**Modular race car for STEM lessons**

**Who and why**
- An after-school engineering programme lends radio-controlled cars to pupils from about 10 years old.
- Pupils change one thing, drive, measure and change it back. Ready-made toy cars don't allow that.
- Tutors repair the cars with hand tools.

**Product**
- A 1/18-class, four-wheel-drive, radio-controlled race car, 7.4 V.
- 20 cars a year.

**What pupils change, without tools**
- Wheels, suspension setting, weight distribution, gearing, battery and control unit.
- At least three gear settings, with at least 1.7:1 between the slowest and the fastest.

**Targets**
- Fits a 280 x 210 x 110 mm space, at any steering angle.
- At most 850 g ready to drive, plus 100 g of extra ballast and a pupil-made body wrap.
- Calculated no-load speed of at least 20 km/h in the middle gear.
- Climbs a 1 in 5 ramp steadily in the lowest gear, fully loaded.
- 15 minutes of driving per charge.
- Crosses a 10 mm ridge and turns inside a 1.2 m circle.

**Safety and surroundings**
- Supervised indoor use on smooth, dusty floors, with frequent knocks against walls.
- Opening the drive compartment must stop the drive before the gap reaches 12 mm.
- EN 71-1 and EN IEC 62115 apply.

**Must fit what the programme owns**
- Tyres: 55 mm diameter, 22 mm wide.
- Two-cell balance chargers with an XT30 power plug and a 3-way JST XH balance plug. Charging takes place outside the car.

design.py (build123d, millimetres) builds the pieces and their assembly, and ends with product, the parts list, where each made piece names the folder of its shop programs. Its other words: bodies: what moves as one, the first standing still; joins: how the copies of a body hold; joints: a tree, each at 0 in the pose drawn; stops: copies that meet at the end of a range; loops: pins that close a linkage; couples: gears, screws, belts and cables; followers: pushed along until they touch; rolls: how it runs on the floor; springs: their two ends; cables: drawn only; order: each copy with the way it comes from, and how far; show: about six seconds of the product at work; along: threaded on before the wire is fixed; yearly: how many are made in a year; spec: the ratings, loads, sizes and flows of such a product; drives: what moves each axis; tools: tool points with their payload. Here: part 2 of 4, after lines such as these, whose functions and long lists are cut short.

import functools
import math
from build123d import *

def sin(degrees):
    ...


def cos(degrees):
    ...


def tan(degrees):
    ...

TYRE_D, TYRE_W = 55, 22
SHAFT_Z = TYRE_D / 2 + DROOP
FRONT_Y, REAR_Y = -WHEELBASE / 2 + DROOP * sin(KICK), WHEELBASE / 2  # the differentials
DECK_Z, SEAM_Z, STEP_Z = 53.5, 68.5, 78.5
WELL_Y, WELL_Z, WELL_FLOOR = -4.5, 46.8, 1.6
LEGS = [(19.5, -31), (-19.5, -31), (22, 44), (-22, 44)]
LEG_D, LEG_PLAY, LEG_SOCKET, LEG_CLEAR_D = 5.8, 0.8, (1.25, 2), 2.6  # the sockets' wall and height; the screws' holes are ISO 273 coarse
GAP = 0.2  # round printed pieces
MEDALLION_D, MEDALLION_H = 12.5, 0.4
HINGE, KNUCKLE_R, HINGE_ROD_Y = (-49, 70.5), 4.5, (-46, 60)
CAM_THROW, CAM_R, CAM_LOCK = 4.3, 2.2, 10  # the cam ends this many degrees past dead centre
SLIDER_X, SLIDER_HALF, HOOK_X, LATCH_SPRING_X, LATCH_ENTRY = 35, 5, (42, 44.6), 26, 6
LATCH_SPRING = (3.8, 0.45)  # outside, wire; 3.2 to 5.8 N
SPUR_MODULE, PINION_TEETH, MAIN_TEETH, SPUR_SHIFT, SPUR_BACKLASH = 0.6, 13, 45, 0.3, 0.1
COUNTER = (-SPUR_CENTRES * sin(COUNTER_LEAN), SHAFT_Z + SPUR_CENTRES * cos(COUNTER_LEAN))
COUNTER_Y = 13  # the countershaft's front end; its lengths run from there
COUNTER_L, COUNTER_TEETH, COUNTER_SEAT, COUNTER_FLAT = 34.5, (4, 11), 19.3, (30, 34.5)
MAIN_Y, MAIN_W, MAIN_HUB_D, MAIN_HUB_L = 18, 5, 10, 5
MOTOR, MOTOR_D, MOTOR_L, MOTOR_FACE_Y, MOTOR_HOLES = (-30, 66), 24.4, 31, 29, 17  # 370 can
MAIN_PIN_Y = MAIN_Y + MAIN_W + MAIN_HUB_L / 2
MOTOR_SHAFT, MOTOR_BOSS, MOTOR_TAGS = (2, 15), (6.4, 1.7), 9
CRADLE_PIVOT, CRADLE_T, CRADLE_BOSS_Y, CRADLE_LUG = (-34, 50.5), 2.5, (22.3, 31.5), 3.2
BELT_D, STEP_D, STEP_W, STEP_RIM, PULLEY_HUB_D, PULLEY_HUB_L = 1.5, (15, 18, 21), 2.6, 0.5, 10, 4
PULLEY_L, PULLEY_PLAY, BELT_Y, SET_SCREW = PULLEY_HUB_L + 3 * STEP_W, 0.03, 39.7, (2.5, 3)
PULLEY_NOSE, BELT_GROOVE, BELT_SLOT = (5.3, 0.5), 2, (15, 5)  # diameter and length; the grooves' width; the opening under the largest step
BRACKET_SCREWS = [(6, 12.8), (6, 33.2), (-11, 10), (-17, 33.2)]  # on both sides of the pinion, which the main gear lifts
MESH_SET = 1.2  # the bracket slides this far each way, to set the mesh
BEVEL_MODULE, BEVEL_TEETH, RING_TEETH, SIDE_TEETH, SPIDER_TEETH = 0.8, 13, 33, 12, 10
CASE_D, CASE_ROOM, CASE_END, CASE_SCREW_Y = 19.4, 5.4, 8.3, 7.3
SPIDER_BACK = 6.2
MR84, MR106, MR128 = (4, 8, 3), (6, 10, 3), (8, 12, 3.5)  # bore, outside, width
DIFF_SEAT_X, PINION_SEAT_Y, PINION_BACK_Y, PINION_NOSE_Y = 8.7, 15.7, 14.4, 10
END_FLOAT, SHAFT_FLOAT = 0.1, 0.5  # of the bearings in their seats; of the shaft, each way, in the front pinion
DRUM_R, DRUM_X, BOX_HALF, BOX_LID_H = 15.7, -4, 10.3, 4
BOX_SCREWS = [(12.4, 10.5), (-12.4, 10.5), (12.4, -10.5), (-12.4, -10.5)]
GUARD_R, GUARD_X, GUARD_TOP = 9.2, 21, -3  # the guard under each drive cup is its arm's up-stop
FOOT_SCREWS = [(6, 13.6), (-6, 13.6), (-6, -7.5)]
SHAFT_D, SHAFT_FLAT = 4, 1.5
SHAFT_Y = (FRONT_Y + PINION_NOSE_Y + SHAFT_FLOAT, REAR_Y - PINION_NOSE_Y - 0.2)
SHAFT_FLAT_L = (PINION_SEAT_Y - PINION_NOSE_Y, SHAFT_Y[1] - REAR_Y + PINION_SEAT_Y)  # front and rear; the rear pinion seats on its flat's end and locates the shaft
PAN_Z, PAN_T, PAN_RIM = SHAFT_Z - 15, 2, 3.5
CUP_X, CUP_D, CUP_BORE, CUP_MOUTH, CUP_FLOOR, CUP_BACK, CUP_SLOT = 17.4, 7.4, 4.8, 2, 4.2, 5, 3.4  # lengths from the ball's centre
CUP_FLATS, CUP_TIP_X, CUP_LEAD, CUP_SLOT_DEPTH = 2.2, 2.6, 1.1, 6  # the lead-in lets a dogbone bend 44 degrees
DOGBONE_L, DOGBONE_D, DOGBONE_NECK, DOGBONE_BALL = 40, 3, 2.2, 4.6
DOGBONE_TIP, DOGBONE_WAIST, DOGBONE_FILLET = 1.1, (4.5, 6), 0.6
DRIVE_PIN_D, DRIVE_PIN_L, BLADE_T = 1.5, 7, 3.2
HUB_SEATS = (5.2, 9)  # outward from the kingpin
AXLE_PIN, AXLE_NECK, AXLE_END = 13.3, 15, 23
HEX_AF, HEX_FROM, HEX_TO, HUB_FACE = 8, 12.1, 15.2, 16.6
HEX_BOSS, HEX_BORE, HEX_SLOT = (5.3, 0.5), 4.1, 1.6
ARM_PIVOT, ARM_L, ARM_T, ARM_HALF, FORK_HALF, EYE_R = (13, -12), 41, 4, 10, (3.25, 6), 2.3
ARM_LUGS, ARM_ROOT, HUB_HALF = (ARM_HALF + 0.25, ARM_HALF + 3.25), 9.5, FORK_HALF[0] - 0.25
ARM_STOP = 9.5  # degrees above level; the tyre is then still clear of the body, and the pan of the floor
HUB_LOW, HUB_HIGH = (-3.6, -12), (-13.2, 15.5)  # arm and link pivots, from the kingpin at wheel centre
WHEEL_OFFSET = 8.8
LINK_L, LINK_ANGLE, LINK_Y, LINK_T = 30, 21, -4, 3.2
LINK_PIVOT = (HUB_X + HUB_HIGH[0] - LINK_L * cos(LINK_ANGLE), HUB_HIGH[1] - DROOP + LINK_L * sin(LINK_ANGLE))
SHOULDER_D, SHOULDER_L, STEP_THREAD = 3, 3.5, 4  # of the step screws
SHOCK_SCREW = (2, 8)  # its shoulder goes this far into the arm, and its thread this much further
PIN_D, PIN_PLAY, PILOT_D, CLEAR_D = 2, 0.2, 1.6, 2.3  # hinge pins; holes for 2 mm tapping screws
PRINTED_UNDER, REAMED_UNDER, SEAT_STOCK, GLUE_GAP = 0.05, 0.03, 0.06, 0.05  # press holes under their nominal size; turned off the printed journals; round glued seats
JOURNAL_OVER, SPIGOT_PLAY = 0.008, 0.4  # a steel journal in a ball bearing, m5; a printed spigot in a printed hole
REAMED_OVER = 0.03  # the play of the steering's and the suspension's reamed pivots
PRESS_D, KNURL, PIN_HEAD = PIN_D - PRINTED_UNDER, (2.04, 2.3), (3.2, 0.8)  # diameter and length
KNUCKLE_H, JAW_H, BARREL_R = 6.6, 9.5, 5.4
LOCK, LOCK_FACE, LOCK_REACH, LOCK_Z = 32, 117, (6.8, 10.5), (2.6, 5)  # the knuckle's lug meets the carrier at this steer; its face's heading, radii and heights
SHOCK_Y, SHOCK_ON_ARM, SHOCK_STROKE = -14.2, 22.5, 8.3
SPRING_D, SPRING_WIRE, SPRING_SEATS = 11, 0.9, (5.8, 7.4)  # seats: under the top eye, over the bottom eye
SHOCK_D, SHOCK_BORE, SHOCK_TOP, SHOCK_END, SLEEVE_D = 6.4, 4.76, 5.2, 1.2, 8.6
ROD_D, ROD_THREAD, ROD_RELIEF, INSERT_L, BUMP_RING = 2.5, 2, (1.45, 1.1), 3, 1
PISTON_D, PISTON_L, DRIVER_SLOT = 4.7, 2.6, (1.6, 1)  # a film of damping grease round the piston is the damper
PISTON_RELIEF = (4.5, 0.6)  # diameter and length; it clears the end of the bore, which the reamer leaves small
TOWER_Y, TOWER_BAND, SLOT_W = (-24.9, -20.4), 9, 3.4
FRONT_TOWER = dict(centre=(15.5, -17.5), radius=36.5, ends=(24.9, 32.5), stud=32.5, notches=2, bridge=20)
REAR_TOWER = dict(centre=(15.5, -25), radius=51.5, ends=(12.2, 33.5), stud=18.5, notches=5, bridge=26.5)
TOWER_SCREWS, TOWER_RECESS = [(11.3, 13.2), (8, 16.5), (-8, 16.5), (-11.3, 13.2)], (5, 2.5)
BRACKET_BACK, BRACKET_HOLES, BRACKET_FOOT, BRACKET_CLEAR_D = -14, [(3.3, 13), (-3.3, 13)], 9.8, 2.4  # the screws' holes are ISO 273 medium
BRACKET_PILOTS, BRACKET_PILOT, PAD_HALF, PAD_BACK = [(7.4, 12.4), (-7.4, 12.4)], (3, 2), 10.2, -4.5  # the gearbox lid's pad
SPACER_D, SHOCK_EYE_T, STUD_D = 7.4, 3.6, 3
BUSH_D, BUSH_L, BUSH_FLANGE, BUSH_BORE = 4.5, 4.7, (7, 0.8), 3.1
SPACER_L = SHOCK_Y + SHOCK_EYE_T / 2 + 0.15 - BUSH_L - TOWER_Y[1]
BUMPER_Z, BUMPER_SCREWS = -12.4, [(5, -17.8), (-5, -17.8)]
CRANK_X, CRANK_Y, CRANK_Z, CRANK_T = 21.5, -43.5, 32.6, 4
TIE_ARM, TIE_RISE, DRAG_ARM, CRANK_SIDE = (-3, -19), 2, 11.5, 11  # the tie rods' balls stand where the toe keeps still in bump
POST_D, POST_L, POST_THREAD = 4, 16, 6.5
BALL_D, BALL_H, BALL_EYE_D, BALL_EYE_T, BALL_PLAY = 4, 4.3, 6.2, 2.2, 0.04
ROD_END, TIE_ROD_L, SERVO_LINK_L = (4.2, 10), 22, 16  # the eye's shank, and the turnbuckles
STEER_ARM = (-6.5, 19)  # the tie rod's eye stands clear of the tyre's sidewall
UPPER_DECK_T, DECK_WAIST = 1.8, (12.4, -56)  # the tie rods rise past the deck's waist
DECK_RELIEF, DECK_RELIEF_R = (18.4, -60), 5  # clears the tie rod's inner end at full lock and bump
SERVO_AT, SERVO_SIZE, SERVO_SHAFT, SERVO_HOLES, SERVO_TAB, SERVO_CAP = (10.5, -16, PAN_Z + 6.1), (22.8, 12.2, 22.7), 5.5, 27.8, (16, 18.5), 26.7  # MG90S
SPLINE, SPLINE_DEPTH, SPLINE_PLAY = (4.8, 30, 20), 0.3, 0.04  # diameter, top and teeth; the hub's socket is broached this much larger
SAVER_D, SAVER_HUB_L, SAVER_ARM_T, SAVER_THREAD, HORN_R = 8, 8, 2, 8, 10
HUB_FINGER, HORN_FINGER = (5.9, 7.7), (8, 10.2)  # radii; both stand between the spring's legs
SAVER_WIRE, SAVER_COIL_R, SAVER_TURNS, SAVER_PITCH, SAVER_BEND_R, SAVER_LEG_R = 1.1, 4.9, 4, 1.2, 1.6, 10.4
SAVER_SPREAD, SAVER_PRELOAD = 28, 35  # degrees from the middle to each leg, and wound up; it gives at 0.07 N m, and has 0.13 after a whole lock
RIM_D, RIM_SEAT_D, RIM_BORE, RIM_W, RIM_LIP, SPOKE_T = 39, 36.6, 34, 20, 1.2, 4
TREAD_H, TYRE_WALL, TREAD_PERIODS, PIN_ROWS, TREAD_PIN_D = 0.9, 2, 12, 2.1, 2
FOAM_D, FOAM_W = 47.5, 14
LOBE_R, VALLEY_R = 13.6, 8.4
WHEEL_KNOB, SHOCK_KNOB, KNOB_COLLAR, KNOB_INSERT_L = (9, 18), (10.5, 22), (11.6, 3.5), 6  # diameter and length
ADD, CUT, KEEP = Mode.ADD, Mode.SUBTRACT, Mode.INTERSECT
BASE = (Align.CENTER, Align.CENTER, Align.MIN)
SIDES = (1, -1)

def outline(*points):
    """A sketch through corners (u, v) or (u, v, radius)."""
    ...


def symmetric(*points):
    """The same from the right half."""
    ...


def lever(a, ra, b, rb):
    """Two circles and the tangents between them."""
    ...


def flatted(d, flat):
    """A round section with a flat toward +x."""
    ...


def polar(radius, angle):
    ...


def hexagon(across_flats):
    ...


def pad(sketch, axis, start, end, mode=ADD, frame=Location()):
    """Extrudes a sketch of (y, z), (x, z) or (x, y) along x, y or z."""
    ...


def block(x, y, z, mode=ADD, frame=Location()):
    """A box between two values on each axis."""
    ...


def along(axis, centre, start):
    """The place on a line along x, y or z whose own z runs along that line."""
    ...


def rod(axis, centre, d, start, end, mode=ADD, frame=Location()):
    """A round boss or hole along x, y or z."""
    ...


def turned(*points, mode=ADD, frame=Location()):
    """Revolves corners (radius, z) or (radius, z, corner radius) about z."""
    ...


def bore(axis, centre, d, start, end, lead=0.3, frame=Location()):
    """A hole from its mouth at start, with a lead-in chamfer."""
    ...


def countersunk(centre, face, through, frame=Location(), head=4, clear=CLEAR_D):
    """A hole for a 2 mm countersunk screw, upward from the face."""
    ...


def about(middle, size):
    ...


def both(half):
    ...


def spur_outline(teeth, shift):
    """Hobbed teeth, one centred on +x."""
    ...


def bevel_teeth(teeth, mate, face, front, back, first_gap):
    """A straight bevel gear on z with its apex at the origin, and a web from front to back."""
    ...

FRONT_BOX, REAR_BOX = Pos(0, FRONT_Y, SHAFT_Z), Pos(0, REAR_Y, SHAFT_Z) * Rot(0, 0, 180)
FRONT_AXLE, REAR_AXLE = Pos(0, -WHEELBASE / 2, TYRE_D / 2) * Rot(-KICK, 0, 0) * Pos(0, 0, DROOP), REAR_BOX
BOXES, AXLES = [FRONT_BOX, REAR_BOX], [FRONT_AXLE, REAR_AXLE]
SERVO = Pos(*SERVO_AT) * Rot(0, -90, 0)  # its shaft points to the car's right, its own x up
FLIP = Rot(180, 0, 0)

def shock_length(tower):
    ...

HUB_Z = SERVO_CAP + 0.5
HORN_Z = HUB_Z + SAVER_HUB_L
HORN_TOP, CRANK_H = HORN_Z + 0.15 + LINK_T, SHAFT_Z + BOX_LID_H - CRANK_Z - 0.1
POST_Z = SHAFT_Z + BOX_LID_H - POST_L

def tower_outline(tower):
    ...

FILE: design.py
def tower(sizes):
    with BuildPart() as part:
        pad(tower_outline(sizes), "y", *TOWER_Y)
        for face in part.faces().filter_by(Axis.Y):
            fillet(face.outer_wire().edges(), 0.5)
        x, z = TOWER_SCREWS[1]  # the tail shrouds the upper bosses of bracket and gearbox
        block(both(x), (TOWER_Y[1], -8.5), (z + 0.2, z + 1.8))
        for side in SIDES:
            turned((0, 0), (3.5, 0), (3.5, -8.5 - TOWER_Y[1], 0.8), (0, -8.5 - TOWER_Y[1]), frame=along("y", (side * x, z), TOWER_Y[1]))
            rod("y", (side * x, z), 4.8, TOWER_Y[1], 0, CUT)
            block((side * x, side * 15), (TOWER_Y[1], 0), (10, z + 1.3), CUT)
        block(both(15), (TOWER_Y[1], 0), (10, z + 0.2), CUT)
        for centre in TOWER_SCREWS:
            rod("y", centre, TOWER_RECESS[0], TOWER_Y[0] - 1, TOWER_Y[0] + TOWER_RECESS[1], CUT)
            rod("y", centre, CLEAR_D, *TOWER_Y, CUT)
    return part.part


def make_front_tower():
    return tower(FRONT_TOWER)


def make_rear_tower():
    return tower(REAR_TOWER)


def make_shock_spacer():
    """From the tower's back."""
    with BuildPart() as spacer:
        turned((0, 0), (SPACER_D / 2, 0, 0.4), (SPACER_D / 2, SPACER_L, 0.4), (0, SPACER_L))
        rod("z", (0, 0), STUD_D + GLUE_GAP, 0, SPACER_L, CUT)
    return spacer.part


BUSH_PROFILE = [(0, BUSH_L), (BUSH_D / 2 - 0.2, BUSH_L), (BUSH_D / 2, BUSH_L - 0.2), (BUSH_D / 2, BUSH_FLANGE[1]), (BUSH_FLANGE[0] / 2, BUSH_FLANGE[1]), (BUSH_FLANGE[0] / 2, 0), (0, 0)]


def make_shock_bush():
    """The shock's top pivot; it carries the knob's clamp force through the eye."""
    with BuildPart() as bush:
        turned(*BUSH_PROFILE)
        rod("z", (0, 0), BUSH_BORE, 0, BUSH_L, CUT)
    return bush.part


def lobes(tip, valley, z):
    """A three-lobed section, one lobe on +x."""
    radius = lambda a: (tip + valley) / 2 + (tip - valley) * (0.5 * cos(3 * a) + 0.06 * (cos(6 * a) - 1))
    return Wire([Edge.make_spline([Vector(radius(a) * cos(a), radius(a) * sin(a), z) for a in range(0, 360, 10)], periodic=True, parameters=list(range(37)))])


def knob_form(stem_d, length):
    """A round stem that flares into the three-lobed grip."""
    r = stem_d / 2
    rows = [(r, r, 0), (r, r, length - 16.5), (r + 0.2, r + 0.1, length - 13.8), (r + 1.1, r + 0.5, length - 11.4), (8.2, 6.5, length - 9.5), (10.9, 7.4, length - 8), (12.7, 8.1, length - 6.3), (LOBE_R, VALLEY_R, length - 4), (LOBE_R - 0.2, VALLEY_R - 0.1, length - 2), (LOBE_R - 1, VALLEY_R - 0.7, length - 0.7), (LOBE_R - 2.6, VALLEY_R - 1.8, length)]
    with BuildPart() as knob:
        add(Solid.make_loft([lobes(*row) for row in rows]))
        rod("z", (0, 0), 10.4, length - MEDALLION_H, length + 1, CUT)
        rod("z", (0, 0), 8.6, length - 1, length - 0.1)
    return knob.part


def make_shock_knob():
    with BuildPart() as knob:
        add(knob_form(*SHOCK_KNOB))
        turned((0, 0), (KNOB_COLLAR[0] / 2, 0), (KNOB_COLLAR[0] / 2, KNOB_COLLAR[1], 0.4), (0, KNOB_COLLAR[1]))
        bore("z", (0, 0), STUD_D + 1, 0, KNOB_INSERT_L + 1)  # M3 heat-set insert
        rod("z", (0, 0), 3.4, 0, 10, CUT)
    return knob.part


def make_wheel_knob():
    with BuildPart() as knob:
        add(knob_form(*WHEEL_KNOB))
        pad(hexagon(5.5 + GLUE_GAP), "z", 0, 4, CUT)  # ISO 10511 M3 locknut
        rod("z", (0, 0), 3.4, 0, 9, CUT)
    return knob.part


def make_rim():
    """About the wheel's middle plane; +z is outward."""
    half, web = RIM_W / 2, (HEX_TO - WHEEL_OFFSET, HUB_FACE - WHEEL_OFFSET)
    mouth = web[1] - SPOKE_T  # the hub ends flush with the spokes, clear of the bearing barrel
    with BuildPart() as rim:
        with BuildSketch(Plane.XY.offset(mouth)):
            Circle(RIM_BORE / 2 + 0.5)
            with BuildSketch(mode=Mode.PRIVATE) as openings:
                Circle(RIM_BORE / 2 - 0.6)
                Circle(5.6, mode=CUT)
                with PolarLocations(0, 3):
                    add(outline((0, -4), (18, -1.6), (18, 1.6), (0, 4)), mode=CUT)
                fillet(openings.vertices().filter_by(lambda v: math.hypot(v.X, v.Y) > 10), 2.5)
            add(openings.sketch, mode=CUT)
            with PolarLocations(0, 3):
                for start, size in ((7, 1.5), (10.4, 1.15), (13.4, 0.85)):
                    add(outline((start, -size), (start + 1.7 * size, 0), (start, size)), mode=CUT)
        extrude(amount=SPOKE_T)
        turned((RIM_BORE / 2, 0.5 - half), (RIM_BORE / 2 + 0.5, -half), (RIM_D / 2, -half, 0.4), (RIM_D / 2, RIM_LIP - half), (RIM_SEAT_D / 2, RIM_LIP - half), (RIM_SEAT_D / 2, half - RIM_LIP), (RIM_D / 2, half - RIM_LIP), (RIM_D / 2, half, 0.4), (RIM_BORE / 2 + 0.9, half), (RIM_BORE / 2, half - 1.5))
        rod("z", (0, 0), 13, mouth, web[0])
        pad(hexagon(HEX_AF + GAP), "z", mouth, web[0], CUT)
        turned((0, mouth), (HEX_AF / 2 + 1, mouth), (HEX_AF / 2, mouth + 0.6), (0, mouth + 0.6), mode=CUT)  # lead-in
        bore("z", (0, 0), 3.2, web[0], half)
    return rim.part


def across(half):
    """A whole section of the tyre from its outer half."""
    return [*[(p[0], -p[1], *p[2:]) for p in half], *reversed(half)]


def tread():
    """One period of the tread: staggered pins between two zigzag ribs."""
    reach, top = math.pi * (TYRE_D - 4) / TREAD_PERIODS / 2 - 0.9, TYRE_D / 2
    with BuildPart() as sector:
        pad(outline((-reach, 10.2), (0, 6.5), (reach, 10.2), (reach, 8.6), (0, 4.9), (-reach, 8.6)), "x", 22.8, 29)
        pad(outline((-9, -8), (-0.9, -8), (0, 0), (-0.9, 8), (-9, 8)), "z", -3, 9, KEEP, Pos(top - 0.02, 0, 4.9) * Rot(0, -20, 0))
        mirror(about=Plane.XY)
        for side in SIDES:
            rod("x", (0, side * 9), 1.4, 24, top - 1.8)
        for row in range(-3, 4):
            steps, height = {0: ((0, 1, 2), 0), 1: ((0.5, 1.5, 2.5), 0.05), 2: ((1, 2), 0.15), 3: ((1.5,), 0.5)}[abs(row)]
            for step in steps:
                rod("x", (0, row * PIN_ROWS), TREAD_PIN_D, 25.3, top - 0.02 - height, frame=Rot(0, 0, step * 120 / TREAD_PERIODS))
    return sector.part


def tyre_hollow():
    half, lip, crown = TYRE_W / 2 - TYRE_WALL, RIM_W / 2 - RIM_LIP - TYRE_WALL, TYRE_D / 2 - TREAD_H - TYRE_WALL
    with BuildPart() as hollow:
        turned(*across([(0, lip), (RIM_D / 2 + 1, lip), (RIM_D / 2 + 2.2, half), (crown - 2, half), (crown, 5.5)]))
    return hollow.part


def tyre_carcass():
    half, lip, crown = TYRE_W / 2, RIM_W / 2 - RIM_LIP, TYRE_D / 2 - TREAD_H
    with BuildPart() as tyre:
        turned(*across([(RIM_SEAT_D / 2, lip), (RIM_D / 2 + 0.1, lip), (RIM_D / 2 + 0.1, RIM_W / 2 - 0.3), (RIM_D / 2 + 1.4, half), (crown - 2.9, half, 1.3), (crown, 5.9, 2)]), frame=Rot(0, 0, 2.5))
        add(tyre_hollow(), mode=CUT)
        with PolarLocations(21.9, 18, 10):  # notches round both sidewalls
            with Locations((0, 0, half), (0, 0, -half)):
                Box(1.5, 0.9, 0.9, mode=CUT)
        blocks = tread()
        with PolarLocations(0, TREAD_PERIODS):
            add(blocks)
    return tyre.part


def foam_ring():
    """The ring that fills the tyre."""
    with BuildPart() as ring:
        Cylinder(FOAM_D / 2, FOAM_W, align=BASE)
        Hole(RIM_SEAT_D / 2)
    return ring.part


def make_bumper():
    """In the front suspension's frame; its cheeks cover the heads of the hinge pins."""
    back = -ARM_HALF - 3.4
    with BuildPart() as bumper:
        pad(outline((-21.6, BUMPER_Z, 0.5), (-22.4, -5.3, 2.4), (-15.5, -5), (-15.5, BUMPER_Z)), "x", -14, 14)
        for side in SIDES:
            pad(outline((-19, -6), (-16.5, -3, 2), (back, -3, 1), (back, BUMPER_Z - 1.6), (-19, BUMPER_Z - 0.8)), "x", side * 10.3, side * 14)
        pad(symmetric((13.8, BUMPER_Z - 2), (11.8, -2.5)), "y", -25, 0, KEEP)
        for side in SIDES:
            rod("y", (side * ARM_PIVOT[0], ARM_PIVOT[1]), PIN_HEAD[0] + 2 * GAP, back - PIN_HEAD[1], back, CUT)
        face = Pos(0, -21.6, BUMPER_Z) * Rot(6.4, 0, 0)
        block(both(4.3), (-1, 0.4), (1.3, 4.9), CUT, face)
        for side in SIDES:
            for z in (1.6, 3, 4.4):
                block(both(1.8), (-1, 0.6), both(0.3), CUT, face * Pos(side * 9.2, 0, z) * Rot(0, -side * 22, 0))
        for centre in BUMPER_SCREWS:
            bore("z", centre, PILOT_D, BUMPER_Z, BUMPER_Z + 5)
    return bumper.part


# ---------------------------------------------------------------- chassis


def make_pan():
    floor = PAN_Z - PAN_T
    lugs = ARM_LUGS
    edge, neck = [(15.5, -63), (21.5, -48, 6), (34, -10, 25), (34, 38, 20), (15.5, 63)], FRONT_Y + 8.2
    with BuildPart() as pan:
        pad(symmetric((BOX_HALF, FRONT_Y - 10.3), (BOX_HALF, neck), (15.5, neck), *edge, (15.5, REAR_Y - lugs[0]), (BOX_HALF, REAR_Y - lugs[0]), (BOX_HALF, REAR_Y + lugs[1])), "z", floor, PAN_Z)
        with BuildSketch(Plane.XY.offset(PAN_Z)):  # rim
            add(symmetric(*edge))
            offset(amount=-1.6, mode=CUT)
            Rectangle(80, 108, mode=KEEP)
        extrude(amount=PAN_RIM)
        for y in (12, 34):  # cross ribs
            block(both(33), about(y, 1.6), (PAN_Z, PAN_Z + PAN_RIM))
        for side in SIDES:  # ribs along both necks
            for y, height in (((neck + 2.2, -30), 4), ((34, REAR_Y - lugs[1]), 6)):
                block((side * (BOX_HALF + 0.3), side * (BOX_HALF + 2.3)), y, (PAN_Z, PAN_Z + height))
        # kicked-up nose, and the lugs of the arms' hinge pins
        pad(outline((FRONT_Y - 10.2, floor), (FRONT_Y - 10.2, PAN_Z + 2), (FRONT_Y - 12.6, PAN_Z + 3.6), (FRONT_Y - 15, PAN_Z + 1.4)), "x", *both(BOX_HALF))
        block(both(8.2), (-20.6, -lugs[1]), (BUMPER_Z - PAN_T, BUMPER_Z), frame=FRONT_AXLE)
        for axle in AXLES:
            block(both(ARM_PIVOT[0]), (-lugs[1], -lugs[0]), (-15.6, BUMPER_Z), frame=axle)
            for side in SIDES:
                pivot = (side * ARM_PIVOT[0], ARM_PIVOT[1])
                pad(lever(pivot, 2.4, (side * 12, -14.2), 1.6), "y", -lugs[1], -lugs[0], frame=axle)
                rod("y", pivot, 4.8, *lugs, frame=axle)
                block(about(pivot[0], 4.6), lugs, (-14.3 if axle is FRONT_AXLE else -15.5, pivot[1]), frame=axle)
                bore("y", pivot, PRESS_D, -lugs[1], 0, frame=axle)
                rod("y", pivot, PIN_D + 0.1, 0, lugs[1] + 0.01, CUT, axle)
        for centre in BUMPER_SCREWS:
            countersunk(centre, BUMPER_Z - PAN_T, PAN_T, FRONT_AXLE)
        for box in BOXES:
            for centre in FOOT_SCREWS:
                countersunk(centre, floor - SHAFT_Z, PAN_T, box)
        # sockets that lead the body's legs to their screws, whose heads then centre them
        socket, mouth = LEG_D + LEG_PLAY, PAN_Z + LEG_SOCKET[1]
        for centre in LEGS:
            rod("z", centre, socket + 2 * LEG_SOCKET[0], PAN_Z, mouth)
            bore("z", centre, socket, mouth, PAN_Z)
            rod("z", centre, socket, mouth, PAN_Z + PAN_RIM, CUT)
            countersunk(centre, floor, PAN_T, clear=LEG_CLEAR_D)
        # guard round the main gear
        guard, (front, back) = SPUR_MODULE * MAIN_TEETH + 4, about(MAIN_Y + MAIN_W / 2, MAIN_W + 1.6)
        block(both(guard / 2 + 1.2), (front - 1.2, back + 1.2), (PAN_Z, WELL_Z - WELL_FLOOR - 0.5))
        block(both(guard / 2), (front, back), (PAN_Z, WELL_Z), CUT)
        for y, d in (((front - 1.2, front), SHAFT_D), ((back, back + 1.2), MAIN_HUB_D)):
            pad(lever((0, SHAFT_Z), d / 2 + 0.8, (0, DECK_Z), d / 2 + 0.8), "y", *y, CUT)
        # seats of the bellcrank posts, and servo posts
        for side in SIDES:
            post = (side * CRANK_X, CRANK_Y)
            rod("z", post, POST_D + 3, floor, CRANK_Z - 0.1)
            bore("z", post, POST_D + 0.1, CRANK_Z - 0.1, POST_Z)
            countersunk(post, floor, POST_Z - floor, head=4.5)
            y = SERVO_SHAFT + side * SERVO_HOLES / 2
            block((-7, 3), (y - side * 2.3, y + side * 2.7), (SERVO_TAB[0] - 6, SERVO_TAB[0]), frame=SERVO)
            bore("z", (0, y), PILOT_D, SERVO_TAB[0], SERVO_TAB[0] - 6, frame=SERVO)
    return pan.part


def gearbox_shell():
    with BuildPart() as shell:
        turned((0, DRUM_X), (DRUM_R, DRUM_X), (DRUM_R, BOX_HALF, 2), (0, BOX_HALF), frame=Rot(0, 90, 0))
        rod("x", (0, 0), 24, -BOX_HALF, DRUM_X)
        rod("x", (0, 0), MR128[1] + 3.4, -DIFF_SEAT_X - MR128[2] - 0.9, DIFF_SEAT_X + MR128[2] + 0.9)
        rod("y", (0, 0), 16.2, 0, 16.2)
        rod("y", (0, 0), MR84[1] + 3.4, 0, PINION_SEAT_Y + MR84[2] + 1.2)
        for x in (-2.8, 2.8):  # ribs round the drum
            rod("x", (0, 0), 2 * DRUM_R + 0.6, *about(x, 0.9))
    return shell.part


DIFF_SEAT = (DIFF_SEAT_X, DIFF_SEAT_X + MR128[2] + END_FLOAT / 2)
PINION_SEAT = about(PINION_SEAT_Y + MR84[2] / 2, MR84[2] + END_FLOAT)


def gearbox_room():
    with BuildPart() as room:
        rod("x", (0, 0), CASE_D + 1, *both(DIFF_SEAT[0]))
        rod("x", (0, 0), BEVEL_MODULE * RING_TEETH + 2, 2.5, DIFF_SEAT[0])
        rod("x", (0, 0), MR128[1] - PRINTED_UNDER, *both(DIFF_SEAT[1]))
        rod("x", (0, 0), MR128[1] - 1.4, *both(GUARD_X))
        rod("y", (0, 0), 13, 0, PINION_BACK_Y + GAP)
        rod("y", (0, 0), MR84[1] - PRINTED_UNDER, *PINION_SEAT)
        rod("y", (0, 0), MR84[1] - 1.4, 0, 25)
    return room.part


def cup_guards():
    """Their tapered ends lie along the arms' backs at the up-stop."""
    tip = -ARM_PIVOT[1] - ARM_T / 2 / cos(ARM_STOP) - (GUARD_X - ARM_PIVOT[0]) * tan(ARM_STOP)
    with BuildPart() as guards:
        turned(*across([(0, GUARD_X), (tip, GUARD_X), (GUARD_R, GUARD_X - (GUARD_R - tip) / tan(ARM_STOP))]), frame=Rot(0, 90, 0))
        block(both(GUARD_X), both(GUARD_R), (-GUARD_R, GUARD_TOP), KEEP)
    return guards.part


def make_gearbox_base():
    with BuildPart() as base:
        add(gearbox_shell())
        pad(symmetric((BOX_HALF, -10), (BOX_HALF, 12.5), (7.8, 16.2)), "z", PAN_Z - SHAFT_Z, -5)
        block(both(20), both(25), (PAN_Z - SHAFT_Z, 0), KEEP)
        add(cup_guards())
        for x, y in BOX_SCREWS:
            pad(lever((x, y), 2.25, (0.6 * x, 0.7 * y), 2.8), "z", -6, 0)
        add(gearbox_room(), mode=CUT)
        for centre in BOX_SCREWS:
            bore("z", centre, PILOT_D, 0, -6.1)
        for centre in FOOT_SCREWS:
            bore("z", centre, PILOT_D, PAN_Z - SHAFT_Z, PAN_Z - SHAFT_Z + 6.5)
    return base.part


def gearbox_lid(lean):
    """The upper half, with the link lugs and the bracket's pad set to the suspension's lean."""
    with BuildPart() as lid:
        add(gearbox_shell())
        block(both(20), both(25), (0, 20), KEEP)
        for x, y in BOX_SCREWS:
            pad(lever((x, y), 2.25, (0.6 * x, 0.7 * y), 2.8), "z", 0, BOX_LID_H)
        face = LINK_Y + SHOULDER_L / 2
        for side in SIDES:
            pad(lever((side * LINK_PIVOT[0], LINK_PIVOT[1]), 2.4, (side * 8, 7.5), 3.2), "y", face, face + 5, frame=lean)
            bore("y", (side * LINK_PIVOT[0], LINK_PIVOT[1]), PILOT_D, face, face + 5, frame=lean)
        pad(symmetric((PAD_HALF, 6), (PAD_HALF, TOWER_SCREWS[1][1])), "y", BRACKET_BACK, PAD_BACK, frame=lean)
        block(both(PAD_HALF), (-18, BRACKET_BACK), (6, 16), CUT, lean)
        for centre in TOWER_SCREWS[1:3]:
            rod("y", centre, 4.3, BRACKET_BACK, PAD_BACK, frame=lean)
            bore("y", centre, PILOT_D, BRACKET_BACK, PAD_BACK - 1, frame=lean)
        for centre in BRACKET_HOLES:
            bore("y", centre, PILOT_D, BRACKET_BACK, BRACKET_BACK + 4.8, frame=lean)
        for centre in BRACKET_PILOTS:
            bore("y", centre, BRACKET_PILOT[0], BRACKET_BACK, BRACKET_BACK + BRACKET_PILOT[1] + 0.3, frame=lean)
        for centre in BOX_SCREWS:
            rod("z", centre, 4.1, BOX_LID_H, 20, CUT)
            rod("z", centre, CLEAR_D, 0, BOX_LID_H, CUT)
        add(gearbox_room(), mode=CUT)
    return lid.part


def make_front_gearbox_lid():
    return gearbox_lid(FRONT_BOX.inverse() * FRONT_AXLE)


def make_rear_gearbox_lid():
    return gearbox_lid(Location())

def make_tower_bracket():
    (low_x, low_z), (high_x, high_z) = TOWER_SCREWS[:2]
    with BuildPart() as bracket:
        block(both(low_x), (TOWER_Y[1], BRACKET_BACK), (BRACKET_FOOT, high_z))
        for side in SIDES:
            pad(lever((side * low_x, low_z), 2.2, (side * high_x, high_z), 2.2), "y", TOWER_Y[1], BRACKET_BACK)
        for side in SIDES:  # the tower's upper screws pass on into the gearbox lid
            bore("y", (side * low_x, low_z), PILOT_D, TOWER_Y[1], BRACKET_BACK)
            rod("y", (side * high_x, high_z), BRACKET_CLEAR_D, TOWER_Y[1], BRACKET_BACK, CUT)
        r, length = (BRACKET_PILOT[0] - SPIGOT_PLAY) / 2, BRACKET_PILOT[1]
        for centre in BRACKET_PILOTS:
            turned((0, 0), (r, 0), (r, length - 0.3), (r - 0.3, length), (0, length), frame=along("y", centre, BRACKET_BACK))
        for centre in BRACKET_HOLES:
            rod("y", centre, 4.3, TOWER_Y[1], BRACKET_BACK - 3.8, CUT)
            rod("y", centre, BRACKET_CLEAR_D, TOWER_Y[1], BRACKET_BACK, CUT)
    return bracket.part


def make_upper_deck():
    x, y = BOX_SCREWS[0][0], FRONT_Y + BOX_SCREWS[0][1]
    with BuildPart() as deck:
        with BuildSketch():
            add(lever((x, y), 2, DECK_WAIST, 2))
            add(lever(DECK_WAIST, 2, (CRANK_X, CRANK_Y), 3.3))
            add(lever((0, CRANK_Y), 2.5, (CRANK_X, CRANK_Y), 2.5))
            add(lever((0, CRANK_Y), 1.5, DECK_WAIST, 1.5))
            with Locations((x, y), (CRANK_X, CRANK_Y)):
                Circle(CLEAR_D / 2, mode=CUT)
            with Locations(DECK_RELIEF):
                Circle(DECK_RELIEF_R, mode=CUT)
            mirror(about=Plane.YZ)
        extrude(amount=UPPER_DECK_T)
    return deck.part


# ---------------------------------------------------------------- differential and half shafts (along z, the differential's middle at the origin)


def bearing_hub(way, oversize):
    r, end = (MR128[0] + oversize) / 2, DIFF_SEAT_X + MR128[2]
    turned((0, CASE_END - 1), (4.6, CASE_END - 1), (4.6, DIFF_SEAT_X), (r, DIFF_SEAT_X), (r, end - 0.3), (r - 0.3, end), (0, end), frame=way)
    bore("z", (0, 0), SHAFT_D + PIN_PLAY, end, 0, frame=way)


def make_diff_case():
    with BuildPart() as case:
        turned((0, -CASE_END), (CASE_D / 2, -CASE_END, 0.8), (CASE_D / 2, CASE_ROOM), (0, CASE_ROOM))
        bearing_hub(FLIP, SEAT_STOCK)
        rod("z", (0, 0), 11, -CASE_ROOM, CASE_ROOM, CUT)
        block(both(SPIDER_BACK + 0.15), both(4.8), (-4.8, CASE_ROOM), CUT)
        bore("x", (0, 0), PRESS_D, CASE_D / 2, -CASE_D / 2)
        for side in SIDES:
            rod("z", (0, side * CASE_SCREW_Y), PILOT_D, CASE_ROOM - 6, CASE_ROOM, CUT)
    return case.part


def sintered_ring_gear():
    with BuildPart() as gear:
        bevel_teeth(RING_TEETH, BEVEL_TEETH, 3.2, CASE_ROOM, CASE_END, 90)
        bearing_hub(Location(), JOURNAL_OVER)
        for side in SIDES:
            countersunk((0, side * CASE_SCREW_Y), -CASE_END, 3, FLIP)
    return gear.part


def sintered_bevel_pinion():
    with BuildPart() as gear:
        bevel_teeth(BEVEL_TEETH, RING_TEETH, 3.2, None, PINION_BACK_Y, 180 / BEVEL_TEETH)
        rod("z", (0, 0), 5.3, PINION_BACK_Y - 1, PINION_SEAT_Y)
        pad(flatted(SHAFT_D + GLUE_GAP, SHAFT_FLAT + GLUE_GAP / 2), "z", 9, PINION_SEAT_Y, CUT, Rot(0, 0, 90))
    return gear.part


def sintered_side_gear():
    with BuildPart() as gear:
        bevel_teeth(SIDE_TEETH, SPIDER_TEETH, 2.1, None, CASE_ROOM - 0.1, 0)
        with BuildSketch():
            Circle((SHAFT_D + GLUE_GAP) / 2)
            Rectangle(CUP_FLATS + GLUE_GAP, 2 * SHAFT_D, mode=KEEP)
        extrude(amount=CASE_ROOM, mode=CUT)
    return gear.part


def sintered_spider_gear():
    with BuildPart() as gear:
        bevel_teeth(SPIDER_TEETH, SIDE_TEETH, 2.1, None, SPIDER_BACK, 180 / SPIDER_TEETH)
        rod("z", (0, 0), PIN_D + PIN_PLAY, 0, 7, CUT)
    return gear.part


CUP_PROFILE = [(0, CUP_TIP_X), (SHAFT_D / 2 - 0.3, CUP_TIP_X), (SHAFT_D / 2, CUP_TIP_X + 0.3), (SHAFT_D / 2, CUP_X - CUP_BACK), (CUP_D / 2 - 0.3, CUP_X - CUP_BACK), (CUP_D / 2, CUP_X - CUP_BACK + 0.3), (CUP_D / 2, CUP_X + CUP_MOUTH), (0, CUP_X + CUP_MOUTH)]
AXLE_PROFILE = [(0, AXLE_END), (1.1, AXLE_END), (1.5, AXLE_END - 0.4), (1.5, AXLE_NECK), (SHAFT_D / 2 - 0.3, AXLE_NECK), (SHAFT_D / 2, AXLE_NECK - 0.3), (SHAFT_D / 2, HUB_SEATS[0]), (2.6, HUB_SEATS[0]), (2.6, CUP_BACK), (CUP_D / 2 - 0.3, CUP_BACK), (CUP_D / 2, CUP_BACK - 0.3), (CUP_D / 2, -CUP_MOUTH), (0, -CUP_MOUTH)]


def drive_socket(frame):
    """The bore and slot that take a dogbone's ball and pin; the mouth looks along +z."""
    bore("z", (0, 0), CUP_BORE, CUP_MOUTH, -CUP_FLOOR, CUP_LEAD, frame)
    block(both(CUP_SLOT / 2), both(CUP_D), (CUP_MOUTH - CUP_SLOT_DEPTH, CUP_MOUTH), CUT, frame)


def make_drive_cup():
    with BuildPart() as cup:
        turned(*CUP_PROFILE)
        drive_socket(Pos(0, 0, CUP_X))
        for side in SIDES:
            block((side * CUP_FLATS / 2, side * 3), both(3), (0, CASE_ROOM - 0.1), CUT)
    return cup.part


def make_axle():
    """From the kingpin outward; its end is threaded M3."""
    with BuildPart() as axle:
        turned(*AXLE_PROFILE)
        drive_socket(FLIP)
        rod("x", (0, AXLE_PIN), DRIVE_PIN_D, -3, 3, CUT)
    return axle.part


def make_dogbone():
    """Ball centres at z = 0 and at its length."""
    ball, neck, shank = DOGBONE_BALL / 2, DOGBONE_NECK / 2, DOGBONE_D / 2
    tip, throat = math.sqrt(ball**2 - DOGBONE_TIP**2), math.sqrt(ball**2 - neck**2)
    with BuildPart() as bone:
        with BuildSketch(Plane.XZ) as half:
            with BuildLine():
                Line((0, -tip), (DOGBONE_TIP, -tip))
                ThreePointArc((DOGBONE_TIP, -tip), (ball, 0), (neck, throat))
                Polyline((neck, throat), (neck, DOGBONE_WAIST[0]), (shank, DOGBONE_WAIST[1]), (shank, DOGBONE_L / 2), (0, DOGBONE_L / 2), (0, -tip))
            make_face()
            fillet(half.vertices().sort_by_distance((neck, throat, 0))[0], DOGBONE_FILLET)
        revolve(axis=Axis.Z)
        rod("y", (0, 0), DRIVE_PIN_D, -3, 3, CUT)
        mirror(about=Plane.XY.offset(DOGBONE_L / 2))
    return bone.part


def make_drive_blade():
    """Straddles a dogbone's ball on its pin and slides in the socket's slot; +z points into the socket."""
    gap = DOGBONE_BALL / 2 + 0.15
    with BuildPart() as blade:
        rod("x", (0, 0), DRIVE_PIN_L, *both(BLADE_T / 2))
        pad(lever((0, 0), gap, (0, -5), gap), "x", *both(BLADE_T), CUT)
        block(both(BLADE_T), both(DRIVE_PIN_L), (-5, -BLADE_T / 2), CUT)
        rod("y", (0, 0), DRIVE_PIN_D + PIN_PLAY, *both(DRIVE_PIN_L), CUT)
    return blade.part


def make_wheel_hex():
    with BuildPart() as hub:
        pad(hexagon(HEX_AF), "z", HEX_FROM + HEX_BOSS[1], HEX_TO)
        rod("z", (0, 0), HEX_BOSS[0], HEX_FROM, HEX_TO)
        rod("z", (0, 0), HEX_BORE, HEX_FROM, HEX_TO, CUT)
        block(both(HEX_AF), both(HEX_SLOT / 2), (HEX_FROM, AXLE_PIN + DRIVE_PIN_D / 2), CUT)
    return hub.part


def make_centre_shaft():
    length = SHAFT_Y[1] - SHAFT_Y[0]
    with BuildPart() as shaft:
        Cylinder(SHAFT_D / 2, length, align=BASE)
        chamfer(shaft.edges().filter_by(GeomType.CIRCLE), 0.3)
        for z in ((0, SHAFT_FLAT_L[0]), (length - SHAFT_FLAT_L[1], length)):
            block(both(3), (SHAFT_FLAT, 3), z, CUT)
        rod("y", (0, MAIN_PIN_Y - SHAFT_Y[0]), DRIVE_PIN_D, -3, 3, CUT)
    return shaft.part


# ---------------------------------------------------------------- belt drive (along z, which points to the tail)


def make_main_gear():
    with BuildPart() as gear:
        pad(spur_outline(MAIN_TEETH, -SPUR_SHIFT), "z", 0, MAIN_W)
        rod("z", (0, 0), MAIN_HUB_D, MAIN_W, MAIN_W + MAIN_HUB_L)
        bore("z", (0, 0), SHAFT_D, MAIN_W + MAIN_HUB_L, 0)
        rod("y", (0, MAIN_PIN_Y - MAIN_Y), DRIVE_PIN_D, -6, 6, CUT)
    return gear.part


PINION_R = SPUR_MODULE * (PINION_TEETH / 2 + 1 + SPUR_SHIFT)
COUNTER_PROFILE = [(0, 0), (2.7, 0), (3, 0.3), (3, MR106[2]), (3.3, MR106[2]), (3.3, COUNTER_TEETH[0]), (PINION_R, COUNTER_TEETH[0]), (PINION_R, COUNTER_TEETH[1]), (2.6, COUNTER_TEETH[1]), (2.6, COUNTER_SEAT), (2, COUNTER_SEAT), (2, COUNTER_L - 0.3), (1.7, COUNTER_L), (0, COUNTER_L)]


def make_countershaft():
    with BuildPart() as shaft:
        turned(*COUNTER_PROFILE)
        rod("z", (0, 0), 2 * PINION_R + 1, *COUNTER_TEETH, CUT)
        pad(spur_outline(PINION_TEETH, SPUR_SHIFT), "z", *COUNTER_TEETH)
        block((SHAFT_FLAT, 3), both(3), COUNTER_FLAT, CUT)
    return shaft.part


def pulley(bore_d, nose=0):
    """Hub first, then three steps that rise, each grooved for the round belt."""
    with BuildPart() as part:
        turned((0, 0), (PULLEY_HUB_D / 2 - 0.3, 0), (PULLEY_HUB_D / 2, 0.3), (PULLEY_HUB_D / 2, PULLEY_HUB_L), (0, PULLEY_HUB_L))
        for k, d in enumerate(STEP_D):
            middle = PULLEY_HUB_L + (k + 0.5) * STEP_W
            rod("z", (0, 0), d + 2 * STEP_RIM, *about(middle, STEP_W))
            revolve(Plane.XZ * lever(((d - BELT_D + BELT_GROOVE) / 2, middle), BELT_GROOVE / 2, (d / 2 + 2, middle), BELT_GROOVE / 2), Axis.Z, mode=CUT)
        rod("z", (0, 0), PULLEY_NOSE[0], 0, PULLEY_L + nose)
        rod("z", (0, 0), bore_d, 0, PULLEY_L + nose, CUT)
        rod("x", (0, PULLEY_HUB_L / 2), SET_SCREW[0], 0, PULLEY_HUB_D, CUT)
    return part.part


def make_motor_pulley():
    return pulley(MOTOR_SHAFT[0] + PULLEY_PLAY)


def make_counter_pulley():
    """Its nose holds the rear bearing's inner ring against the shaft's shoulder."""
    return pulley(SHAFT_D + PULLEY_PLAY, PULLEY_NOSE[1])


def make_cradle():
    pad_at = lambda run: (HINGE[0] + CAM_R * sin(CAM_LOCK) + run * cos(CAM_LOCK), HINGE[1] - CAM_THROW - CAM_R * cos(CAM_LOCK) + run * sin(CAM_LOCK))
    plate = (MOTOR_FACE_Y, MOTOR_FACE_Y + CRADLE_T)
    with BuildPart() as cradle:
        pad(lever(MOTOR, MOTOR_D / 2 + 0.2, CRADLE_PIVOT, 2.7), "y", *plate)
        pad(outline((*pad_at(-2.6), 0.5), pad_at(12), (CRADLE_PIVOT[0], CRADLE_PIVOT[1] + 2), (pad_at(-2.6)[0], pad_at(0)[1] - 3.5, 1)), "y", *plate)  # the lever that the lid's cam presses
        pad(lever(MOTOR, 10, CRADLE_PIVOT, 2.5), "y", CRADLE_BOSS_Y[0], MOTOR_FACE_Y)  # the saddle braces the plate
        rod("y", MOTOR, MOTOR_D + GAP, CRADLE_BOSS_Y[0], MOTOR_FACE_Y, CUT)
        rod("y", CRADLE_PIVOT, 5.3, *CRADLE_BOSS_Y)
        bore("y", CRADLE_PIVOT, PIN_D + PIN_PLAY, *CRADLE_BOSS_Y)
        bore("y", MOTOR, MOTOR_BOSS[0] + GAP, *plate)
        for side in SIDES:
            rod("y", (MOTOR[0], MOTOR[1] + side * MOTOR_HOLES / 2), 2.8, *plate, CUT)
    return cradle.part


def make_counter_bracket():
    front, rear = (COUNTER_Y - 0.4, COUNTER_Y + MR106[2] + 0.8), (COUNTER_Y + COUNTER_SEAT - 1.4, COUNTER_Y + COUNTER_SEAT + MR84[2])
    x, z = COUNTER
    with BuildPart() as bracket:
        rod("y", COUNTER, 13.2, front[0], rear[1])
        block((x - 7, x + 7), (front[1], rear[0]), (z - 7, z + 1), CUT)  # a hood stays over the pinion
        for y in (front, rear):
            pad(outline((x - 5, WELL_Z), (x + 9, WELL_Z), (x + 6, z), (x - 5, z)), "y", *y)
        for y, (screw_x, screw_y) in zip(2 * (front, rear), BRACKET_SCREWS):
            block((x, screw_x + math.copysign(MESH_SET + 2.6, screw_x - x)), (min(y[0], screw_y - 2.6), y[1]), (WELL_Z, WELL_Z + 2.5))
            pad(lever((screw_x - MESH_SET, screw_y), CLEAR_D / 2, (screw_x + MESH_SET, screw_y), CLEAR_D / 2), "z", WELL_Z, WELL_Z + 2.5, CUT)
        rod("y", COUNTER, 10.4, front[1], rear[0], CUT)
        bore("y", COUNTER, MR106[1] - PRINTED_UNDER, front[0], COUNTER_Y + MR106[2])
        rod("y", COUNTER, 2 * PINION_R + GAP, *front, CUT)
        bore("y", COUNTER, MR84[1] - PRINTED_UNDER, rear[1], COUNTER_Y + COUNTER_SEAT)
        rod("y", COUNTER, MR84[1] - 1.4, *rear, CUT)
    return bracket.part


def make_hinge_rod():
    with BuildPart() as part:
        Cylinder(PIN_D / 2, HINGE_ROD_Y[1] - HINGE_ROD_Y[0], align=BASE)
        chamfer(part.edges().filter_by(GeomType.CIRCLE), 0.3)
    return part.part


# ---------------------------------------------------------------- suspension


def make_lower_arm():
    """From its inner pivot along x; turned over, it serves the other side."""
    (inner, outer), face = FORK_HALF, SHOCK_Y + SHOULDER_L / 2
    with BuildPart() as arm:
        pad(symmetric((ARM_HALF, 0), (ARM_HALF, 5, 3), (outer, ARM_L - 9, 3), (outer, ARM_L)), "z", *both(ARM_T / 2), frame=Rot(0, 0, -90))
        rod("y", (0, 0), 2 * EYE_R, *both(ARM_HALF))
        rod("y", (ARM_L, 0), 2 * EYE_R, *both(outer))
        rod("y", (SHOCK_ON_ARM, 0), 2 * EYE_R + 0.6, face, 0)
        pad(symmetric((6.2, ARM_ROOT, 1), (4.8, SHOCK_ON_ARM - 3.6, 1)), "z", -3, 3, CUT, Rot(0, 0, -90))
        pad(symmetric((3.8, SHOCK_ON_ARM + 3.6, 1), (3.2, ARM_L - 9.6, 1)), "z", -3, 3, CUT, Rot(0, 0, -90))
        block((ARM_L - 7.4, ARM_L + 3), both(inner), both(3), CUT)
        bore("y", (0, 0), PIN_D + REAMED_OVER, *both(ARM_HALF))
        bore("y", (ARM_L, 0), PRESS_D, *both(outer))
        bore("y", (SHOCK_ON_ARM, 0), SHOULDER_D + REAMED_OVER, face, face + SHOCK_SCREW[0], 0.15)
        rod("y", (SHOCK_ON_ARM, 0), PILOT_D, face, face + sum(SHOCK_SCREW) + 1, CUT)
    return arm.part


def make_upper_link():
    with BuildPart() as link:
        with BuildSketch(Plane.YZ):
            RectangleRounded(LINK_T, 3.6, 0.8)
        extrude(amount=LINK_L)
        for x in (0, LINK_L):
            rod("y", (x, 0), 5.4, *both(LINK_T / 2))
            rod("y", (x, 0), SHOULDER_D + REAMED_OVER, -2, 2, CUT)
    return link.part


def hub_frame():
    """The two jaws with their pivots, about the kingpin at wheel centre; +x is outward."""
    half, jaw, face = HUB_HALF, KNUCKLE_H + 0.15, LINK_Y + SHOULDER_L / 2
    with BuildPart() as hub:
        pad(outline((2.6, jaw), (2.6, JAW_H), (-3.5, JAW_H), (-9, 12.2), (-14.5, 12.2), (-14.7, 9), (-7, jaw)), "y", -half, half)
        pad(lever(HUB_HIGH, 2.5, (-8, 10.2), 3), "y", face, half)
        pad(outline((2.6, -jaw), (2.6, -JAW_H), (-1, -JAW_H), HUB_LOW, (-7, -JAW_H), (-7, -jaw)), "y", -half, half)
        rod("y", HUB_LOW, 2 * EYE_R, -half, half)
        bore("y", HUB_LOW, PIN_D + REAMED_OVER, -half, half)
        bore("y", HUB_HIGH, PILOT_D, face, half)
    return hub.part


def hub_barrel(height):
    """The housing of the two wheel bearings."""
    inner, outer = HUB_SEATS
    with BuildPart() as barrel:
        turned((0, -CUP_MOUTH), (BARREL_R, -CUP_MOUTH, 0.5), (BARREL_R, outer + MR84[2], 0.5), (0, outer + MR84[2]), frame=Rot(0, 90, 0))
        pad(lever((0, 0), 2, (0.6, 0), 2), "z", -height, height)
    return barrel.part


def hub_bores():
    inner, outer = HUB_SEATS
    rod("x", (0, 0), MR84[1] + 1, -8, -CUP_MOUTH, CUT)
    bore("x", (0, 0), MR84[1] + GAP, -CUP_MOUTH, inner - 0.4)
    rod("x", (0, 0), MR84[1] - PRINTED_UNDER, 0, inner + MR84[2], CUT)
    rod("x", (0, 0), MR84[1] - 1.4, 0, outer, CUT)
    bore("x", (0, 0), MR84[1] - PRINTED_UNDER, outer + MR84[2], outer)


@functools.cache
def make_left_carrier():
    with BuildPart() as carrier:
        add(hub_frame())
        pad(outline((-6.2, -JAW_H), (-7.5, -JAW_H), (-10.5, -6.5), (-10.5, -3.8), (-6.8, -3.8), (-6.2, -KNUCKLE_H)), "y", *both(HUB_HALF))
        pad(outline((-14.5, 12.2), (-15.2, 1, 8), (-10, -6.8), (-6.8, -6.8), (-6.8, -4.5), (-11.2, 0.5, 4), (-9, 12.2)), "y", -6, -2.4)  # the spine bows round the half shaft
        near, far = (polar(r, LOCK_FACE + LOCK) for r in LOCK_REACH)
        pad(outline(near, far, (-10.5, 3.5), (-10.5, 2.2), (near[0] - 0.8, 2.2)), "z", 0.2 - KNUCKLE_H, -LOCK_Z[0])  # steering stop
        for side in SIDES:
            bore("z", (0, 0), PRESS_D, side * JAW_H, 0)
            rod("z", (0, 0), PIN_HEAD[0] + GAP, side * JAW_H, side * 15, CUT)
    return carrier.part


def make_right_carrier():
    return mirror(make_left_carrier(), about=Plane.YZ)


@functools.cache
def make_right_upright():
    with BuildPart() as upright:
        add([hub_frame(), hub_barrel(KNUCKLE_H + 1)])
        pad(outline((-5, 0), (-20, 0), (-20, 17.4), (-5, 6.2)), "y", *both(FORK_HALF[0]), CUT)  # clears the half shaft at full droop
        hub_bores()
    return upright.part


def make_left_upright():
    return mirror(make_right_upright(), about=Plane.YZ)


def make_knuckle():
    """Turned over, it serves the other side."""
    with BuildPart() as knuckle:
        add(hub_barrel(KNUCKLE_H))
        pad(lever((1.2, 3.5), 3.2, (-3.6, 11.5), 2.4), "z", *both(CRANK_T / 2))
        pad(lever((-3.6, 11.5), 2.4, STEER_ARM, 2.3), "z", *both(CRANK_T / 2))
        pad(outline(*[polar(r, LOCK_FACE) for r in LOCK_REACH], (-2.4, 10.6), (1.5, 5.2), (-1.5, 5.2)), "z", *both(LOCK_Z[1]))  # meets the carrier's stop
        hub_bores()
        rod("z", (0, 0), PIN_D + REAMED_OVER, -7, 7, CUT)
        rod("z", STEER_ARM, PILOT_D, -3, 3, CUT)
    return knuckle.part


def make_shock_cap():
    """About the top eye."""
    seat = -SPRING_SEATS[0]
    with BuildPart() as cap:
        turned((0, seat + 1.7), (SPRING_D / 2 + 0.2, seat + 1.7, 0.6), (SPRING_D / 2 + 0.2, seat), (SLEEVE_D / 2, seat), (SLEEVE_D / 2, seat - 2.5), (0, seat - 2.5))
        pad(lever((0, 0), 3.7, (0, -3), 2), "y", *both(SHOCK_EYE_T / 2))
        rod("y", (0, 0), BUSH_D + 0.35, -2, 2, CUT)
        bore("z", (0, 0), SHOCK_D + GLUE_GAP, seat - 2.5, -SHOCK_TOP)
        rod("z", (0, SHOCK_EYE_T / 2 + 0.6), 1.1, -SHOCK_TOP, seat + 1.7, CUT)  # vents the room over the piston
    return cap.part


FOOT_FLOOR = SPRING_SEATS[1] - BUMP_RING  # the rod's shoulder seats here, and the bump ring lies round it
ROD_TIP = FOOT_FLOOR - INSERT_L


def make_shock_foot():
    """About the bottom eye; its sleeve guides the cylinder and keeps dirt off the rod."""
    seat = SPRING_SEATS[1]
    with BuildPart() as foot:
        turned((0, 2.75), (2.8, 2.75), (2.8, seat - 2.4), (SPRING_D / 2 + 0.2, seat - 1.2), (SPRING_D / 2 + 0.2, seat), (SLEEVE_D / 2, seat), (SLEEVE_D / 2, seat + SHOCK_STROKE + 0.7), (0, seat + SHOCK_STROKE + 0.7))
        pad(lever((0, 0), 3.4, (0, 2.5), 2.3), "y", *both(LINK_T / 2))
        rod("y", (0, 0), SHOULDER_D + PIN_PLAY, -2, 2, CUT)
        bore("z", (0, 0), SHOCK_D + 2 * GAP, seat + SHOCK_STROKE + 0.7, FOOT_FLOOR, 0.15)
        rod("z", (0, 0), ROD_THREAD + 1, ROD_TIP, FOOT_FLOOR, CUT)  # M2 heat-set insert
        rod("z", (0, 0), ROD_THREAD + PIN_PLAY, 0, FOOT_FLOOR, CUT)
    return foot.part


def cylinder_length(tower):
    return round(shock_length(tower) - SHOCK_TOP - SPRING_SEATS[1] - SHOCK_STROKE, 2)


def shock_cylinder(tower):
    length = cylinder_length(tower)
    with BuildPart() as cylinder:
        Cylinder(SHOCK_D / 2, length, align=BASE)
        chamfer(cylinder.edges().filter_by(GeomType.CIRCLE), 0.2)
        bore("z", (0, 0), SHOCK_BORE, length, SHOCK_END)
        rod("z", (0, 0), ROD_D + 0.1, 0, SHOCK_END, CUT)
    return cylinder.part


def make_front_cylinder():
    return shock_cylinder(FRONT_TOWER)


def make_rear_cylinder():
    return shock_cylinder(REAR_TOWER)


PISTON_Z = SPRING_SEATS[1] + SHOCK_STROKE + SHOCK_END
ROD_PROFILE = [(0, ROD_TIP), (ROD_THREAD / 2 - 0.3, ROD_TIP), (ROD_THREAD / 2, ROD_TIP + 0.3), (ROD_THREAD / 2, FOOT_FLOOR), (ROD_D / 2, FOOT_FLOOR), (ROD_D / 2, PISTON_Z), (PISTON_RELIEF[0] / 2, PISTON_Z), (PISTON_RELIEF[0] / 2, PISTON_Z + PISTON_RELIEF[1]), (PISTON_D / 2, PISTON_Z + PISTON_RELIEF[1] + (PISTON_D - PISTON_RELIEF[0]) / 2), (PISTON_D / 2, PISTON_Z + PISTON_L), (0, PISTON_Z + PISTON_L)]


def make_shock_rod():
    """Measured from the bottom eye. A driver in the piston's slot tightens its M2 tip, with threadlocker, before the cap goes on."""
    neck, crown = ROD_RELIEF[0] / 2, PISTON_Z + PISTON_L
    with BuildPart() as part:
        turned(*ROD_PROFILE)
        turned((neck, FOOT_FLOOR - ROD_RELIEF[1]), (ROD_D, FOOT_FLOOR - ROD_RELIEF[1]), (ROD_D, FOOT_FLOOR), (neck, FOOT_FLOOR), mode=CUT)
        block(both(DRIVER_SLOT[0] / 2), both(PISTON_D), (crown - DRIVER_SLOT[1], crown), CUT)
    return part.part


def coil(outer, wire, length):
    with BuildPart() as spring:
        Cylinder(outer / 2, length, align=BASE)
        Hole(outer / 2 - wire)
    return spring.part


def spring_length(tower):
    return shock_length(tower) - sum(SPRING_SEATS)


def make_front_spring():
    return coil(SPRING_D, SPRING_WIRE, spring_length(FRONT_TOWER))


def make_rear_spring():
    return coil(SPRING_D, SPRING_WIRE, spring_length(REAR_TOWER))


def make_latch_spring():
    return coil(*LATCH_SPRING, SLIDER_X - LATCH_SPRING_X)


# ---------------------------------------------------------------- steering


def bellcrank(side):
    """The tie rod's ball stands on a boss ahead of the drag link; the right-hand crank also has the servo link's arm."""
    drag, tie = (0, -DRAG_ARM), (side * TIE_ARM[0], TIE_ARM[1])
    arms = [drag] if side > 0 else [drag, (-CRANK_SIDE, 0)]
    with BuildPart() as crank:
        for end in arms:
            pad(lever((0, 0), 3.2, end, 2.5), "z", 0, CRANK_T)
        pad(lever(drag, 2.4, tie, 2.3), "z", 0, CRANK_T)
        rod("z", tie, 4.4, 0, CRANK_T + TIE_RISE)
        for end in [*arms, tie]:
            rod("z", end, PILOT_D, 0, CRANK_H, CUT)
        rod("z", (0, 0), 6.6, 0, CRANK_H)
        bore("z", (0, 0), POST_D + REAMED_OVER, 0, CRANK_H)
    return crank.part


def make_idler_bellcrank():
    return bellcrank(1)


def make_servo_bellcrank():
    return bellcrank(-1)


def make_drag_link():
    with BuildPart() as link:
        with BuildSketch():
            Rectangle(2 * CRANK_X, 4.6)
            with GridLocations(2 * CRANK_X, 0, 2, 1):
                Circle(2.8)
                Circle((SHOULDER_D + REAMED_OVER) / 2, mode=CUT)
        extrude(amount=LINK_T)
    return link.part


def ball_end():
    """A moulded eye that snaps onto a 4 mm ball stud; the turnbuckle screws into its shank, along +x."""
    d, length = ROD_END
    with BuildPart() as end:
        turned((0, 3.2), (1.5, 3.2), (d / 2, 4.4), (d / 2, length), (0, length), frame=Rot(0, 90, 0))
        pad(lever((0, 0), BALL_EYE_D / 2, (4.5, 0), 1.5), "z", *both(BALL_EYE_T / 2))
        Sphere((BALL_D + BALL_PLAY) / 2, mode=CUT)
        bore("x", (0, 0), PILOT_D, length, 4.4)
    return end.part


def serration(d):
    """The corners of a micro servo's 20-tooth output spline."""
    corners = 2 * SPLINE[2]
    return [polar(d / 2 - SPLINE_DEPTH * (k % 2), 360 * k / corners) for k in range(corners)]


def between_legs(inner, outer):
    """The part of a ring that lies between the saver spring's legs."""
    apex = SAVER_WIRE / 2 / sin(SAVER_SPREAD)
    with BuildSketch() as sketch:
        Circle(outer)
        Circle(inner, mode=CUT)
        add(outline((apex, 0), (apex + outer, -outer * tan(SAVER_SPREAD)), (apex + outer, outer * tan(SAVER_SPREAD))), mode=KEEP)
    return sketch.sketch


def make_saver_hub():
    """On the servo's spline; the spring's legs hold its finger in line with the horn's."""
    with BuildPart() as hub:
        pad(between_legs(SAVER_D / 4, HUB_FINGER[1]), "z", HUB_Z, HUB_Z + SAVER_ARM_T)
        pad(between_legs(*HUB_FINGER), "z", HUB_Z, HORN_Z)
        rod("z", (0, 0), SAVER_D, HUB_Z, HORN_Z)
        pad(outline(*serration(SPLINE[0])), "z", HUB_Z, SPLINE[1], CUT)
        rod("z", (0, 0), SPLINE[0] - 2 * SPLINE_DEPTH - 0.1, HUB_Z, SPLINE[1] + 1, CUT)  # room for the broach's chips
        rod("z", (0, 0), ROD_THREAD + 0.1, SPLINE[1], HORN_Z, CUT)
    return hub.part


def make_saver_horn():
    low, top = HORN_TOP - LINK_T, HORN_TOP
    with BuildPart() as horn:
        pad(between_legs(SAVER_D / 4, HORN_FINGER[1]), "z", low, top)
        pad(between_legs(*HORN_FINGER), "z", HUB_Z + SAVER_ARM_T - 0.2, top)
        rod("z", (0, 0), SAVER_D, low, top)
        rod("z", (HORN_R, 0), 4.4, low, top)
        rod("z", (0, 0), SHOULDER_D + REAMED_OVER, 0, top, CUT)
        rod("z", (HORN_R, 0), PILOT_D, top - STEP_THREAD - 0.6, top, CUT)
    return horn.part


SAVER_BLEND = math.degrees(math.asin(SAVER_BEND_R / (SAVER_COIL_R + SAVER_BEND_R)))  # from each leg to where the coil begins
SAVER_WRAP = 360 * SAVER_TURNS + 2 * (SAVER_SPREAD - SAVER_BLEND)
SAVER_LEG_Z = about(HUB_Z + (SAVER_ARM_T + SAVER_HUB_L + 0.1) / 2, SAVER_PITCH * SAVER_WRAP / 360)
SAVER_TIPS = [(*polar(SAVER_LEG_R, -side * SAVER_SPREAD), z) for side, z in zip(SIDES, SAVER_LEG_Z)]
